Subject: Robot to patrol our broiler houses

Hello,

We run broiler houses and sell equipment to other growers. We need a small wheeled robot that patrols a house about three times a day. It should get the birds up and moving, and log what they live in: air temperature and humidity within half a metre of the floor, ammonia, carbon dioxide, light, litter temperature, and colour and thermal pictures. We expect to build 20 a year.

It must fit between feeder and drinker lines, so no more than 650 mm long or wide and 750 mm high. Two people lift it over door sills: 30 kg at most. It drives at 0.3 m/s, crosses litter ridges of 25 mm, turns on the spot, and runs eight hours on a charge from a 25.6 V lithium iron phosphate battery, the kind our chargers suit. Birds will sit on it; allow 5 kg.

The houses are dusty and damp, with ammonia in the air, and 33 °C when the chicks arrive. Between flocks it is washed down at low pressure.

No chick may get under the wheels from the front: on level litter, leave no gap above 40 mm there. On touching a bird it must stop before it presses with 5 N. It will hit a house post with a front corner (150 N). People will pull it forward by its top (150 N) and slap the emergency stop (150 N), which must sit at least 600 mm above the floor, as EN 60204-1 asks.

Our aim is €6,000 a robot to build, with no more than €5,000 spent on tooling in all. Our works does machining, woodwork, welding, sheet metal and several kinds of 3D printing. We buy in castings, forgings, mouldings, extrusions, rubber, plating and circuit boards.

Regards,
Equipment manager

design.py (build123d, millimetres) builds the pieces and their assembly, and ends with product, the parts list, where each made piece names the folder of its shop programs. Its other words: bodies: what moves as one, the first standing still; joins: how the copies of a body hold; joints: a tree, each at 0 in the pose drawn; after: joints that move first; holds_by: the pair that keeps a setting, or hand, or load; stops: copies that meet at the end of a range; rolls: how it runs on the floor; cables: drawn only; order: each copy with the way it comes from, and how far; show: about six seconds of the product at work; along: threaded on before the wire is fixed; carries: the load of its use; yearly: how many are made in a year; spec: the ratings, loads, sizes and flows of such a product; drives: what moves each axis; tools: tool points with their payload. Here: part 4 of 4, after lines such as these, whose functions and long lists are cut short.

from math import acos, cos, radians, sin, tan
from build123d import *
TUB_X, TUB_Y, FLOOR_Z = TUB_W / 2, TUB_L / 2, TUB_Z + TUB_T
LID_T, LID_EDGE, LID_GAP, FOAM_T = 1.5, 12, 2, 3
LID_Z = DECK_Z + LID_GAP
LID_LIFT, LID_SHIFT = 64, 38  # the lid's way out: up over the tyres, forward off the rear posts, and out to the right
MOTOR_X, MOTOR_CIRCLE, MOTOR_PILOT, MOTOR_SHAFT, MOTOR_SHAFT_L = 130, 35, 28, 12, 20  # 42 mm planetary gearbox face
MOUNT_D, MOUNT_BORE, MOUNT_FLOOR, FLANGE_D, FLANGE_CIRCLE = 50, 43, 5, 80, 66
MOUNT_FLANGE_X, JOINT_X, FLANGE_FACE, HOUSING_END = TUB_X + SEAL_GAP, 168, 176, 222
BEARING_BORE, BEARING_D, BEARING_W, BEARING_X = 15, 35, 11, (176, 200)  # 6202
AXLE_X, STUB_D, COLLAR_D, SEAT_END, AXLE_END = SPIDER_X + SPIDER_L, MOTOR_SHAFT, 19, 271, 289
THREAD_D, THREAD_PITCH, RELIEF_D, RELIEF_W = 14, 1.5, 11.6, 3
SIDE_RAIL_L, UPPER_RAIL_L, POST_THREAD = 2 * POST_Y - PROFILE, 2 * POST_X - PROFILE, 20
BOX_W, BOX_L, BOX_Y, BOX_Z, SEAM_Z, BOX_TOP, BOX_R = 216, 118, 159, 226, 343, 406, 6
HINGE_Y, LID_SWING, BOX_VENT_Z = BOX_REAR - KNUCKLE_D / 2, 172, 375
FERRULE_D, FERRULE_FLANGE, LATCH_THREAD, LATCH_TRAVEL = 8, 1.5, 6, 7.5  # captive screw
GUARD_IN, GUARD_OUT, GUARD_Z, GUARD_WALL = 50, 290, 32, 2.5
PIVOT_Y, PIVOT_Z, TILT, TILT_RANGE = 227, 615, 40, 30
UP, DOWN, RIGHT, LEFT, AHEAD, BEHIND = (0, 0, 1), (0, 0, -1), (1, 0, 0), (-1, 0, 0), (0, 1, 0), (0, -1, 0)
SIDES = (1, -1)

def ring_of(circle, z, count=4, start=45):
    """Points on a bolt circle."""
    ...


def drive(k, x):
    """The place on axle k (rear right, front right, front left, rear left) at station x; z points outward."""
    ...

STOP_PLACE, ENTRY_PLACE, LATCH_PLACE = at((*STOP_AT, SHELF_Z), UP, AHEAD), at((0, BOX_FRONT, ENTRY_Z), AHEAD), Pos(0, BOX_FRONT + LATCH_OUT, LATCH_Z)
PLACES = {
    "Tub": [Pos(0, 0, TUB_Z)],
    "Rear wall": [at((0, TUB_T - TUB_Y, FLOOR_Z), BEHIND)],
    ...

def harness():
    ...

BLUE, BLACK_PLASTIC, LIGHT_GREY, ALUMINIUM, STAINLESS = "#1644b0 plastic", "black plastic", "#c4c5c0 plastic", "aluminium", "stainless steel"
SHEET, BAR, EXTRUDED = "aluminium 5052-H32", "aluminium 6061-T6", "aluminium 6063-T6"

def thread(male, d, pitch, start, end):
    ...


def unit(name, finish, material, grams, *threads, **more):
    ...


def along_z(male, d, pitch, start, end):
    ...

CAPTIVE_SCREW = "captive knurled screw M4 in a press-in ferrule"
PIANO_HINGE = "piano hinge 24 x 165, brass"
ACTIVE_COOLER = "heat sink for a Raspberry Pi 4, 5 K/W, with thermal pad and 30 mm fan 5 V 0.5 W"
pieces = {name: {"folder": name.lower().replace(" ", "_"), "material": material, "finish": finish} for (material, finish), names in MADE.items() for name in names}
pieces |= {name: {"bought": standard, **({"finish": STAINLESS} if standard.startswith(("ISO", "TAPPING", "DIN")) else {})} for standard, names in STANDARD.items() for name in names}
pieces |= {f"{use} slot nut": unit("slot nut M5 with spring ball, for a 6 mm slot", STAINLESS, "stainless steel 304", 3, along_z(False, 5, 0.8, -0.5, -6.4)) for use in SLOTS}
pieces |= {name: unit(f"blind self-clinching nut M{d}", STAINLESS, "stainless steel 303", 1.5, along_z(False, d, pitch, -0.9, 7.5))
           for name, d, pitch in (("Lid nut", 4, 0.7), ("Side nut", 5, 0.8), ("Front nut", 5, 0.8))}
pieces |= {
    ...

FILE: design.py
    "Brake chopper": unit("brake chopper (shunt regulator) 32 V, self-powered, potted with its 8 ohm resistor, 75 W for 2 min", ALUMINIUM, "aluminium A380", 75),
    "Switching edge": unit("ribbon switch 14 x 5 x 570, closes at 2 N, 8k2 end resistor, IP67, self-adhesive, with moulded lead", "black rubber", "PVC", 50),
    "Computer": unit("Raspberry Pi 4 computer, 5 V 3 A", "green plastic", "FR4", 50),
    "Heat sink": unit(ACTIVE_COOLER, ALUMINIUM, EXTRUDED, 20),
    "Fan": unit(ACTIVE_COOLER, BLACK_PLASTIC, "PBT-GF30", 6),
    "Ranger": unit("ultrasonic ranger 40 kHz, potted, IP67, 5 V 15 mA", ALUMINIUM, "FR4", 20, inside=BLACK_PLASTIC),
    "Thermometer": unit("infrared thermometer module MLX90614, 35 degree view, potted, IP67, with moulded lead, 5 V 2 mA", "steel", "FR4", 4),
    "Colour camera": unit("USB camera module 5 MP, 5 V 0.2 A", BLACK_PLASTIC, "FR4", 7),
    "Thermal camera": unit("USB thermal camera module 160 x 120, 5 V 0.1 A", BLACK_PLASTIC, "FR4", 7),
    "Light sensor": unit("light sensor head with dome, M16 stem, 3.3 V", BLACK_PLASTIC, "ABS", 40, along_z(True, 16, 1.5, 0, -14)),
    "Light dome": unit("light sensor head with dome, M16 stem, 3.3 V", "white plastic", "PC", 5),
    "Probe": unit("temperature and humidity probe, M12 stem, 3.3 V", "white plastic", "HDPE", 10, along_z(True, 12, 1.5, 0, -11)),
    "Thermal window": unit("germanium window 16 x 1.5", "#303438 plastic", "glass", 1.6),
    "Fixed leaf": unit(PIANO_HINGE, "#7a5a30 paint", "brass C260", 28),
    "Lid leaf": unit(PIANO_HINGE, "#7a5a30 paint", "brass C260", 22),
    "Hinge screw": unit("countersunk thread-forming screw for plastics 3 x 8", STAINLESS, "stainless steel 304", 0.4, along_z(True, 3, -1.3, -1.2, -8)),
    "Thumb screw": unit(CAPTIVE_SCREW, STAINLESS, "stainless steel 303", 13, along_z(True, 4, 0.7, 0, -LATCH_THREAD)),
    "Ferrule": unit(CAPTIVE_SCREW, STAINLESS, "stainless steel 303", 3),
    "Lid hand screw": unit("knurled screw DIN 653 M4 x 12", STAINLESS, "stainless steel 303", 7, along_z(True, 4, 0.7, 0, -12)),
}
pieces["Gland"]["finish"], pieces["Lamp"]["finish"] = "grey plastic", "#20e080 plastic"
pieces["Rear post"]["threads"] = pieces["Front post"]["threads"] = [along_z(False, 6, 1, 0, POST_THREAD)]
pieces["Axle"]["threads"] = [along_z(True, THREAD_D, THREAD_PITCH, SEAT_END + RELIEF_W - AXLE_X, AXLE_END - AXLE_X)]
pieces["Motor mount"]["threads"] = [thread(False, 3, 0.5, p, (*p[:2], MOUNT_FLANGE_X - MOTOR_X)) for p in ring_of(FLANGE_CIRCLE, JOINT_X - MOTOR_X, 2, 0)]


def copies(name, *numbers):
    return [f"{name}-{n}" for n in numbers or range(1, len(PLACES[name]) + 1)]


def share(name, k, of=4):
    """The copies that belong to the k-th of several like units."""
    each = len(PLACES[name]) // of
    return copies(name)[k * each:(k + 1) * each]


def every(*names):
    return [copy for name in names for copy in copies(name)]


def joined(first, second, how):
    """Joins each of the first copies to its share of the second."""
    return [[a, second[k * len(second) // len(first)], how] for k, a in enumerate(first)]


def axis_of(copy, axis=Axis.Z, sign=1):
    name, _, number = copy.rpartition("-")
    return [round(sign * v, 4) + 0 for v in axis.located(PLACES[name][int(number) - 1]).direction]


def put(what, way, travel):
    return [{"put": [what] if isinstance(what, str) else what, "from": list(way), "travel": travel}]


def fit(what, travel=20, sign=1, axis=Axis.Z):
    """Steps that bring copies in, each along its own axis."""
    ways = {}
    for copy in what:
        ways.setdefault(tuple(axis_of(copy, axis, sign)), []).append(copy)
    return [step for way, some in ways.items() for step in put(some, way, travel)]


def slide_in(what, travel, sign=1):
    """Slot nuts go in one after the other from the profile's end."""
    return [step for copy in what for step in fit([copy], travel, sign, Axis.X)]


def group(name, first, *steps):
    return [{"group": name, "steps": [{"put": [first] if isinstance(first, str) else first}, *[step for some in steps for step in some]]}]


def cartridge(k):
    """One drive, built on the bench and pushed into the tub; both coupling hubs are clamped in the open, and their jaws meet last."""
    one = lambda name: share(name, k)
    out, back = axis_of(one("Axle")[0]), axis_of(one("Axle")[0], sign=-1)
    inner, outer = zip(one("Bearing inner ring"), one("Bearing outer ring"))
    hubs, clamps = one("Coupling hub"), one("Clamp screw")
    return (group(f"axle {k + 1}", one("Axle")[0], put(list(inner), back, 30), put(list(outer), out, 100), put(one("Axle O-ring"), out, 75), fit(one("Stub key"), 10),
                  put(hubs[1], back, 20), fit(clamps[1:]))
            + group(f"housing {k + 1}", one("Bearing housing")[0], put(f"@axle {k + 1}", out, 90), put(one("Circlip"), out, 90), put(one("Seal sleeve"), out, 90),
                    put(one("Lip seal"), out, 90), put(one("V-ring"), out, 90), fit(one("Key"), 40), put(one("O-ring"), back, 30))
            + group(f"motor {k + 1}", one("Gearmotor") + one("Gearmotor shaft"), put(hubs[0], out, 20), fit(clamps[:1]), put(one("Spider"), out, 20))
            + group(f"drive {k + 1}", one("Motor mount")[0], put(f"@motor {k + 1}", back, 40), fit(one("Motor screw"), 50),
                    put(f"@housing {k + 1}", out, 35), fit(one("Housing screw")), put(one("Drive gasket"), back, 160))
            + put(f"@drive {k + 1}", out, 160) + fit(one("Flange screw"), 30))


def wheel(k):
    one = lambda name: share(name, k)
    return (group(f"wheel {k + 1}", one("Rim")[0], fit(one("Rim insert"), 45), fit(one("Drive hub"), 50), fit(one("Hub screw"), 50), fit(one("Tyre"), 95), fit(one("Hub disc")))
            + put(f"@wheel {k + 1}", axis_of(one("Axle")[0]), 110) + fit(one("Axle washer")) + fit(one("Cap nut")))


def side_frame(k):
    """Two posts and a rail, joined flat on the bench, and their slot nuts."""
    one, post = lambda name: share(name, k, 2), k + 1
    plate_nuts, plate_bolts, out = one("Plate slot nut"), one("Plate bolt"), (SIDES[k], 0, 0)
    (rail_nut, post_nut), (rail_bolt, post_bolt) = share("Bracket slot nut", k), share("Bracket bolt", k)
    return (group(f"rail {post}", f"Side rail-{post}", slide_in([rail_nut] + one("Carrier slot nut"), 40), slide_in(copies("Back slot nut") * (k == 0), 210), slide_in(plate_nuts[1:2], 25),
                  put(f"Corner bracket-{post}", DOWN, 30), fit([rail_bolt], 30), put(f"Corner plate-{post}", out, 20), fit(plate_bolts[1:2]))
            + group(f"rear post {post}", f"Rear post-{post}", slide_in(plate_nuts[::-2], 45), put(f"Post cap-{post}", UP, 15))
            + group(f"front post {post}", f"Front post-{post}", slide_in(one("Hanger slot nut") + one("Holder slot nut") + [post_nut], 360),
                    slide_in(copies("Enclosure slot nut") * (k == 0) + share("Bracket slot nut", k + 2)[1:], 110),
                    slide_in(["Tie mount-1"] * (k == 0), 240), slide_in(["Shelf slot nut-2"] * (k == 0), 30, -1))
            + group(f"side {post}", f"@rail {post}", put(f"@rear post {post}", BEHIND, 40), fit(plate_bolts[::2]), put(f"@front post {post}", AHEAD, 30), fit([post_bolt], 30))
            + put(f"@side {post}", UP, 30) + fit(copies("Post bolt", post, post + 2), 125))


def along(what, *moves):
    return [{"put": what, "path": [list(move) for move in moves]}]


def by_hatch(copy, x, y):
    """What is fitted under the tub's rim comes down through an opening, and from there across to its place."""
    return along([copy], [12 * v for v in axis_of(copy)], (x, y, 0), (0, 0, 110))


def tied(what):
    return [{"put": what, "in_place": "tied"}]


def through_wall(units, nuts, travel=20):
    return fit(units, travel) + fit(nuts, 10)


ORDER = (
    [{"put": ["Tub-1"]}] + fit(copies("Side nut")) + fit(copies("Floor standoff"), 12, -1)  # nuts are pressed in before welding, while the press reaches them
    + group("front wall", "Front wall-1", fit(copies("Front nut"))) + group("tub rim", "Tub rim-1", fit(copies("Lid nut")))
    + put("Rear wall-1", BEHIND, 20) + put("@front wall", AHEAD, 20) + put(copies("Post foot"), UP, 110) + put("@tub rim", UP, 20)
    + group("chassis plate", "Board plate-1", fit(copies("Board standoff"), 12, -1), fit(every("Unit nut", "Strap nut"), 10), fit(every("Motor driver", "Controller")), fit(copies("Board screw")),
            fit(every("Converter 12 V", "Terminal strip", "Relay", "Fuse holder", "Brake chopper")), fit(copies("Unit screw"), 40))
    + put("@chassis plate", UP, 110) + fit(copies("Board plate screw"), 110)
    # The deck glands get their leads and are tightened through the rim's openings before strip and battery go in.
    # They are bedded in sealant, and their stubs are filled with it; it isn't drawn
    + by_hatch("Gland-1", -60, 40) + by_hatch("Gland-2", 60, 0) + by_hatch("Split gland-1", 60, 40) + by_hatch("Split gland-2", 0, -22)
    + fit(copies("Gland nut", 1, 2) + copies("Split gland nut", 1, 2)) + fit(["Vent-1"]) + by_hatch("Vent nut-1", 60, 0) + put("Battery tray-1", UP, 110)
    + [step for k in range(4) for step in cartridge(k)]
    + group("nose back", "Nose back-1", fit(copies("Nose insert"), 10), fit(["Lamp-1"], 15, -1)) + put("@nose back", AHEAD, 20) + fit(copies("Nose bolt"), 35)
    + group("nose", "Nose housing-1", fit(["Ranger-3"], 40, -1), fit(copies("Ranger screw", 5, 6), 30)) + put("@nose", AHEAD, 20) + fit(copies("Nose screw"), 30)
    + put(every("Right guard", "Left guard", "Middle guard"), AHEAD, 60) + fit(copies("Guard bolt"), 90) + fit(["Switching edge-1"])
    + put("Lid gasket-1", UP, 20) + fit(copies("Lid spacer")) + put("Front strip-1", UP, 80) + fit(copies("Strip screw"), 80)
    + side_frame(0) + side_frame(1)
    + group("box", "Box-1", fit(["Latch insert-1"], 10), fit(copies("Bracket insert"), 25), put(copies("Box bracket"), AHEAD, 25), fit(copies("Bracket screw"), 25),
            fit(every("Computer", "Sensor hub"), 120), fit(every("Short computer screw", "Sensor hub screw"), 120), fit(every("Heat sink", "Fan"), 120), fit(copies("Computer screw"), 120),
            fit(["Cable entry-1"]), fit(copies("Entry screw"), 30),
            fit(copies("Entry nut"), 12), fit(every("Isolator", "Charge socket"), 40), fit(copies("Panel nut", 1, 2), 30), put("Box gasket-1", UP, 10))
    + group("box lid", "Box lid-1", through_wall(["Vent-2"], ["Vent nut-2"]), put(every("Thumb screw", "Ferrule"), UP, 20), put(every("Fixed leaf", "Lid leaf"), BEHIND, 15),
            fit(copies("Hinge screw", 4, 5, 6)))
    + put("@box", BEHIND, 130) + [{"put": share("Hanger bolt", k, 2), "path": [[0, -20, 0], [40 * s, 0, 0]]} for k, s in enumerate(SIDES)]
    + put("@box lid", UP, 100) + fit(copies("Hinge screw", 1, 2, 3))
    + [step for k in range(2) for step in group(f"ranger {k + 1}", f"Ranger holder-{k + 1}", fit([f"Ranger-{k + 1}"], 30, -1), fit(share("Ranger screw", k, 3)))
       + put(f"@ranger {k + 1}", (SIDES[k], 0, 0), 20) + fit(share("Holder bolt", k, 2))]
    + group("converter", "Black back-1", fit(copies("Converter stud"), 15, -1), fit(["Converter 5 V-1"]), fit(copies("Converter nut"), 25), fit(["Black gasket-1"], 30))
    + put("@converter", RIGHT, 20) + fit(copies("Back bolt"), 30)
    + group("black housing", "Black housing-1", through_wall(copies("Gland", 3, 4), copies("Gland nut", 3, 4))) + put("@black housing", RIGHT, 50) + fit(copies("Black housing screw"))
    + [step for k in (1, 2) for step in group(f"pod {k}", f"Pod-{k}", [{"put": [f"Thermometer-{k}"], "path": [[8.5 * v for v in axis_of("Thermometer-1")], [0, 0, 30]]}])]
    + group("carrier", "Carrier plate-1", fit(copies("Carrier grommet"), 10), tied(copies("Lead tie", 3, 4)),
            put("Right carrier-1", UP, 20), put("Left carrier-1", UP, 20), fit(copies("Carrier screw")),
            put("@pod 1", DOWN, 20), put("@pod 2", DOWN, 20), fit(copies("Pod screw"), 40))
    + put("@carrier", UP, 170) + fit(copies("Carrier bolt"), 40)
    + group("upper rail", "Upper rail-1", slide_in(copies("Stand slot nut"), 160), slide_in(["Shelf slot nut-1"], 50, -1), slide_in(copies("Bracket slot nut", 5, 7), 30),
            put(copies("Corner bracket", 3, 4), DOWN, 30), fit(copies("Bracket bolt", 5, 7), 30))
    + put("@upper rail", UP, 60) + fit(copies("Bracket bolt", 6, 8), 30)
    + put("Stop shelf-1", AHEAD, 20) + fit(copies("Shelf bolt")) + fit(["Stop button-1"], 45) + fit(["Panel nut-3"], 40)
    + group("enclosure", "Enclosure-1", fit(copies("Enclosure insert"), 10), through_wall(["Split gland-3"], ["Split gland nut-3"]),
            fit(every("Ammonia head", "Carbon dioxide head"), 25), fit(copies("Panel nut", 4, 5), 18),
            fit(every("Light sensor", "Light dome")), fit(["Light sensor nut-1"], 15), fit(["Probe-1"]), fit(["Probe nut-1"], 15))
    + put(copies("Enclosure pad"), RIGHT, 15) + put("@enclosure", RIGHT, 40) + fit(copies("Enclosure bolt"), 70) + fit(["Climate board-1"], 60) + fit(copies("Climate board screw"), 60)
    + fit(["Enclosure gasket-1"], 10) + fit(["Enclosure lid-1"], 15) + fit(copies("Enclosure screw"))
    + group("camera cover", "Camera cover-1", fit(every("Camera window", "Thermal window") + ["Grommet-2"], 10), tied(["Lead tie-2"]))
    + group("camera head", "Camera head-1", along(["Grommet-1"], [5 * v for v in axis_of("Grommet-1")], [30 * v for v in axis_of("Colour camera-1")]), tied(["Lead tie-1"]),
            fit(every("Colour camera", "Thermal camera"), 30), fit(copies("Module screw"), 30), fit(["Camera gasket-1"], 10), put("@camera cover", axis_of("Colour camera-1"), 15),
            fit(copies("Cover screw")))
    + group("camera", "Camera stand-1", put("@camera head", UP, 40), put(copies("Friction washer"), BEHIND, 40), fit(["Pivot nut-1"], 15), fit(["Pivot screw-1"], 55))
    + put("@camera", UP, 40) + fit(copies("Stand bolt"))
    + tied(copies("Cable tie"))
    + [step for k in range(4) for step in wheel(k)]
    # Battery and lid go in last, by the ways that they take for service: nothing else comes off
    + along(["Battery-1"], (0, 0, 82), (0, -20, 0), (0, 0, 400))
    + group("strap", "Battery strap-1", put("Battery pad-1", DOWN, 90)) + put("@strap", UP, 110) + fit(copies("Strap screw"), 110)
    + along(["Lid-1"], (0, 0, LID_LIFT), (0, LID_SHIFT, 0), (480, 0, 0)) + along(copies("Lid hand screw"), (0, 0, 30), (0, -100, 0))
    + along(copies("Lid screw")[:4], (0, 0, 150), (160, 0, 0)) + along(copies("Lid screw")[4:8], (0, 0, 150), (-160, 0, 0)) + fit(copies("Lid screw")[8:], 30)
)

WHEELS = ["rear right wheel", "front right wheel", "front left wheel", "rear left wheel"]
TURNING = ["Axle", "Gearmotor shaft", "Coupling hub", "Clamp screw", "Spider", "Stub key", "Bearing inner ring", "Axle O-ring", "Seal sleeve", "V-ring", "Key", "Drive hub", "Rim",
           "Rim insert", "Hub screw", "Tyre", "Hub disc", "Axle washer", "Cap nut"]
UNSCREWED = 360 * LATCH_TRAVEL / 0.7  # the thumb screw, backed out of its insert and up to the ferrule's lip

product = {
    "name": "Poultry house monitoring robot",
    "yearly": 20,
    "pieces": pieces,
    "bodies": {
        "chassis": ["Tub-1"],
        **{name: [copy for piece in TURNING for copy in share(piece, k)] for k, name in enumerate(WHEELS)},
        "camera": every("Camera head", "Camera cover", "Camera gasket", "Camera window", "Thermal window", "Cover screw", "Colour camera", "Thermal camera", "Module screw")
        + copies("Grommet") + copies("Lead tie", 1, 2),
        "box lid": ["Box lid-1", "Lid leaf-1", "Ferrule-1", "Vent-2", "Vent nut-2", *copies("Hinge screw", 4, 5, 6)],
        "thumb screw": ["Thumb screw-1"],
    },
    "joins": [
        *joined(every("Rear wall", "Front wall", "Tub rim", "Post foot"), ["Tub-1"], "weld"),  # TIG, tight all round
        *joined(every("Rear wall", "Front wall", "Post foot"), ["Tub rim-1"], "weld"),
        # Clinched: the sheet flows into an undercut of each shank, which is drawn plain
        *joined(every("Side nut", "Floor standoff"), ["Tub-1"], "press"), *joined(copies("Lid nut"), ["Tub rim-1"], "press"), *joined(copies("Front nut"), ["Front wall-1"], "press"),
        *joined(every("Board standoff", "Unit nut", "Strap nut"), ["Board plate-1"], "press"), *joined(copies("Converter stud"), ["Black back-1"], "press"),
        *joined(copies("Bearing inner ring"), copies("Axle"), "press"), *joined(copies("Key"), copies("Axle"), "press"), *joined(copies("Stub key"), copies("Axle"), "press"),
        *joined(copies("Coupling hub")[::2], copies("Gearmotor shaft"), "clamp"), *joined(copies("Coupling hub")[1::2], copies("Axle"), "clamp"),
        *joined(copies("V-ring"), copies("Seal sleeve"), "press"), *joined(copies("Grommet"), ["Camera head-1", "Camera cover-1"], "press"),
        *joined(copies("Carrier grommet"), ["Carrier plate-1"], "press"),
        *[["Switching edge-1", guard, "glue"] for guard in every("Right guard", "Middle guard", "Left guard")],  # acrylic foam tape
        ["Ferrule-1", "Box lid-1", "press"],  # its knurl is drawn plain
        *joined(copies("Lip seal"), copies("Bearing housing"), "press"), *joined(copies("Circlip"), copies("Bearing housing"), "snap"),
        *joined(copies("Tyre"), copies("Rim"), "press"),  # stretched over the rim, and clamped between its flange and the disc
        *joined(copies("Post cap"), copies("Rear post"), "press"),  # the peg's ribs are drawn plain
        # The inserts are knurled and melted in
        *joined(copies("Rim insert"), copies("Rim"), "press"), *joined(copies("Bracket insert"), ["Box-1"], "press"),
        *joined(copies("Nose insert"), ["Nose back-1"], "press"), *joined(copies("Enclosure insert"), ["Enclosure-1"], "press"), ["Latch insert-1", "Box-1", "press"],
        # Cap nuts, clamp screws, and the screws of drives and frame go in with medium thread locker; those through the floor of tub, black housing and enclosure with sealant
        *joined(copies("Thermometer"), copies("Pod"), "glue"), ["Lamp-1", "Nose back-1", "glue"], *joined(every("Camera window", "Thermal window"), ["Camera cover-1"], "glue"),
        *joined(copies("Lid spacer"), ["Tub rim-1"], "glue"),
        ["Lid gasket-1", "Tub rim-1", "glue"], ["Box gasket-1", "Box-1", "glue"], ["Battery pad-1", "Battery strap-1", "glue"],  # self-adhesive foam
        ["Black gasket-1", "Black back-1", "glue"], ["Enclosure gasket-1", "Enclosure-1", "glue"], ["Camera gasket-1", "Camera head-1", "glue"],
        *joined(copies("Cable tie"), ["Rear post-1", "Rear post-2", "Front post-2", "Side rail-1", "Side rail-2", "Side rail-2", "Upper rail-1", "Upper rail-1",
                                      "Front post-1", "Front post-2"], "tie"),
        ["Tie mount-1", "Front post-1", "clamp"],
    ],
    "joints": [
        *[{"name": name, "type": "hinge", "on": "chassis", "moves": name, "at": list(drive(k, BEARING_X[1]).position), "axis": list(LEFT)} for k, name in enumerate(WHEELS)],
        {"name": "camera tilt", "type": "hinge", "on": "chassis", "moves": "camera", "at": [0, PIVOT_Y, PIVOT_Z], "axis": list(RIGHT), "range": [-TILT_RANGE, TILT_RANGE],
         "holds_by": ["Friction washer-1", "Camera head-1"]},
        {"name": "box lid", "type": "hinge", "on": "chassis", "moves": "box lid", "at": [0, HINGE_Y, SEAM_Z], "axis": list(RIGHT), "range": [0, LID_SWING],
         "after": {"thumb screw": UNSCREWED}, "holds_by": "hand"},
        {"name": "thumb screw", "type": "screw", "on": "box lid", "moves": "thumb screw", "at": list(LATCH_PLACE.position), "axis": list(UP), "pitch": 0.7, "range": [0, UNSCREWED]},
    ],
    "stops": [{"joint": "camera tilt", "at": s * TILT_RANGE, "between": ["Camera head-1", "Camera stand-1"]} for s in SIDES]
    + [{"joint": "box lid", "at": LID_SWING, "between": ["Box lid-1", "Box-1"]}, {"joint": "thumb screw", "at": UNSCREWED, "between": ["Thumb screw-1", "Ferrule-1"]}],
    # The motor's rated 92 mN m give 6.7 N m at the wheel, at 104:1 and 70 %; the drivers' current limit sets the peak
    "drives": [{"joint": name, "by": [f"Gearmotor-{k + 1}", f"Gearmotor shaft-{k + 1}"], "rated": 4.5, "peak": 6, "speed": 180, "brake": False} for k, name in enumerate(WHEELS)],
    "rolls": {"along": list(AHEAD), "wheels": [[name, f"Tyre-{k + 1}"] for k, name in enumerate(WHEELS)]},
    "tools": [{"on": "Lid-1", "at": [0, -80, LID_Z + LID_T], "payload_kg": 5}],  # two grown birds on the deck
    "carries": [{"on": ["Lid-1"], "newtons": 50}],
    # Battery rail, 25.6 V, 10 A fuse: battery, fuse, main lead (3 x 1.5 mm2), isolator, main lead, terminal strip; the branches have 0.75 mm2 or more.
    #   At "charge" the isolator joins the battery to the charge socket instead, which is dead at "run" and "off".
    #   The pack's gauge gives the controller charge, voltage, current and temperature by SMBus: at 20 % the robot drives home, at 5 % the computer shuts down.
    #   Each two-core lead parts at the strip, one core to 0 V and one to its rail; it is drawn to one of these poles
    # Motor rail, 25.6 V, 6 A at peak: strip, relay contact, strip, a two-core lead to each motor driver, whose own transistor turns it on softly once the contact has closed.
    #   Each channel limits at 1.5 A, which is 6 N m. Right driver: right motors. Left driver: left motors.
    #   One six-core lead carries each motor and its encoder; a twelve-core lead joins each driver to the controller.
    #   The controller works each motor's torque out from duty, rail voltage and speed, checks it by the gauge's current, and stops when a wheel is blocked.
    #   No brakes: the drivers short the windings, and without the rail the gearboxes' friction stops it.
    #   Rolled by hand, the motors feed the rail through the body diodes with 57 V per m/s. The brake chopper, behind the relay, holds it at 32 V: the robot rolls freely
    #   to 0.6 m/s and is braked above that; the tyres skid at 2 A, and the chopper takes 4. A suppressor diode on each driver takes the spikes.
    # 12 V rail, 3 A: converter in the tub to the controller, which makes its own 5 V and 3.3 V and feeds encoders, nose ranger and lamp.
    #   Switching edge: nose lead, analogue input of the controller; 1.65 V is free, 0 V touched, 3.3 V a broken lead, and either of the last two stops the wheels.
    #   With a bird in sight it goes 0.1 m/s, and stops within 3 mm of a touch. It then waits, and eases back 20 mm and no more, since it sees nothing behind.
    #   Stop circuit: 12 V, left trunk, sensor hub, stop button (normally closed), the charge socket's break contact, left trunk, relay coil, the controller's transistor.
    #   An open loop drops the relay and, apart from it, both drivers' transistors. The controller reads the rail behind the relay, and won't start on a welded contact.
    # 5 V rail, 5 A: strip, right trunk, converter in the black housing, red lead, sensor hub. The hub feeds the computer and, by three fuses: fan and both side rangers;
    #   the thermometers, each on an I2C bus of its own, since both have the same address; and the climate board, which reads the two gas heads, the light sensor and the probe.
    "cables": harness(),
    "order": ORDER,
    "show": [{"move": {"camera tilt": -20}, "seconds": 0.6}, {"move": {"camera tilt": 15}, "seconds": 0.8},
             {"move": {"roll": 600}, "seconds": 2.2}, {"move": {"roll": 700}, "seconds": 1.2},
             {"move": {"roll": 680}, "seconds": 0.5}, {"move": {"roll": 1000}, "seconds": 1.3}],
    "spec": {"grams": 20000, "size": [587, 560, 668], "volts": 25.6, "watts": 40, "run_hours": 8,
             "loads": [{"joint": WHEELS[0], "newton_metres": 6},  # the drive's peak
                       {"on": "Right guard-1", "newtons": 150, "way": list(BEHIND), "at": [GUARD_OUT - 15, TUB_Y + 80, GUARD_Z + 15]},
                       {"on": "Stop button-1", "newtons": 150, "way": list(DOWN)},  # a palm's blow
                       {"on": "Upper rail-1", "newtons": 150, "way": list(AHEAD)}, {"on": "Camera head-1", "newtons": 50, "way": list(BEHIND)}]},  # a hand
}
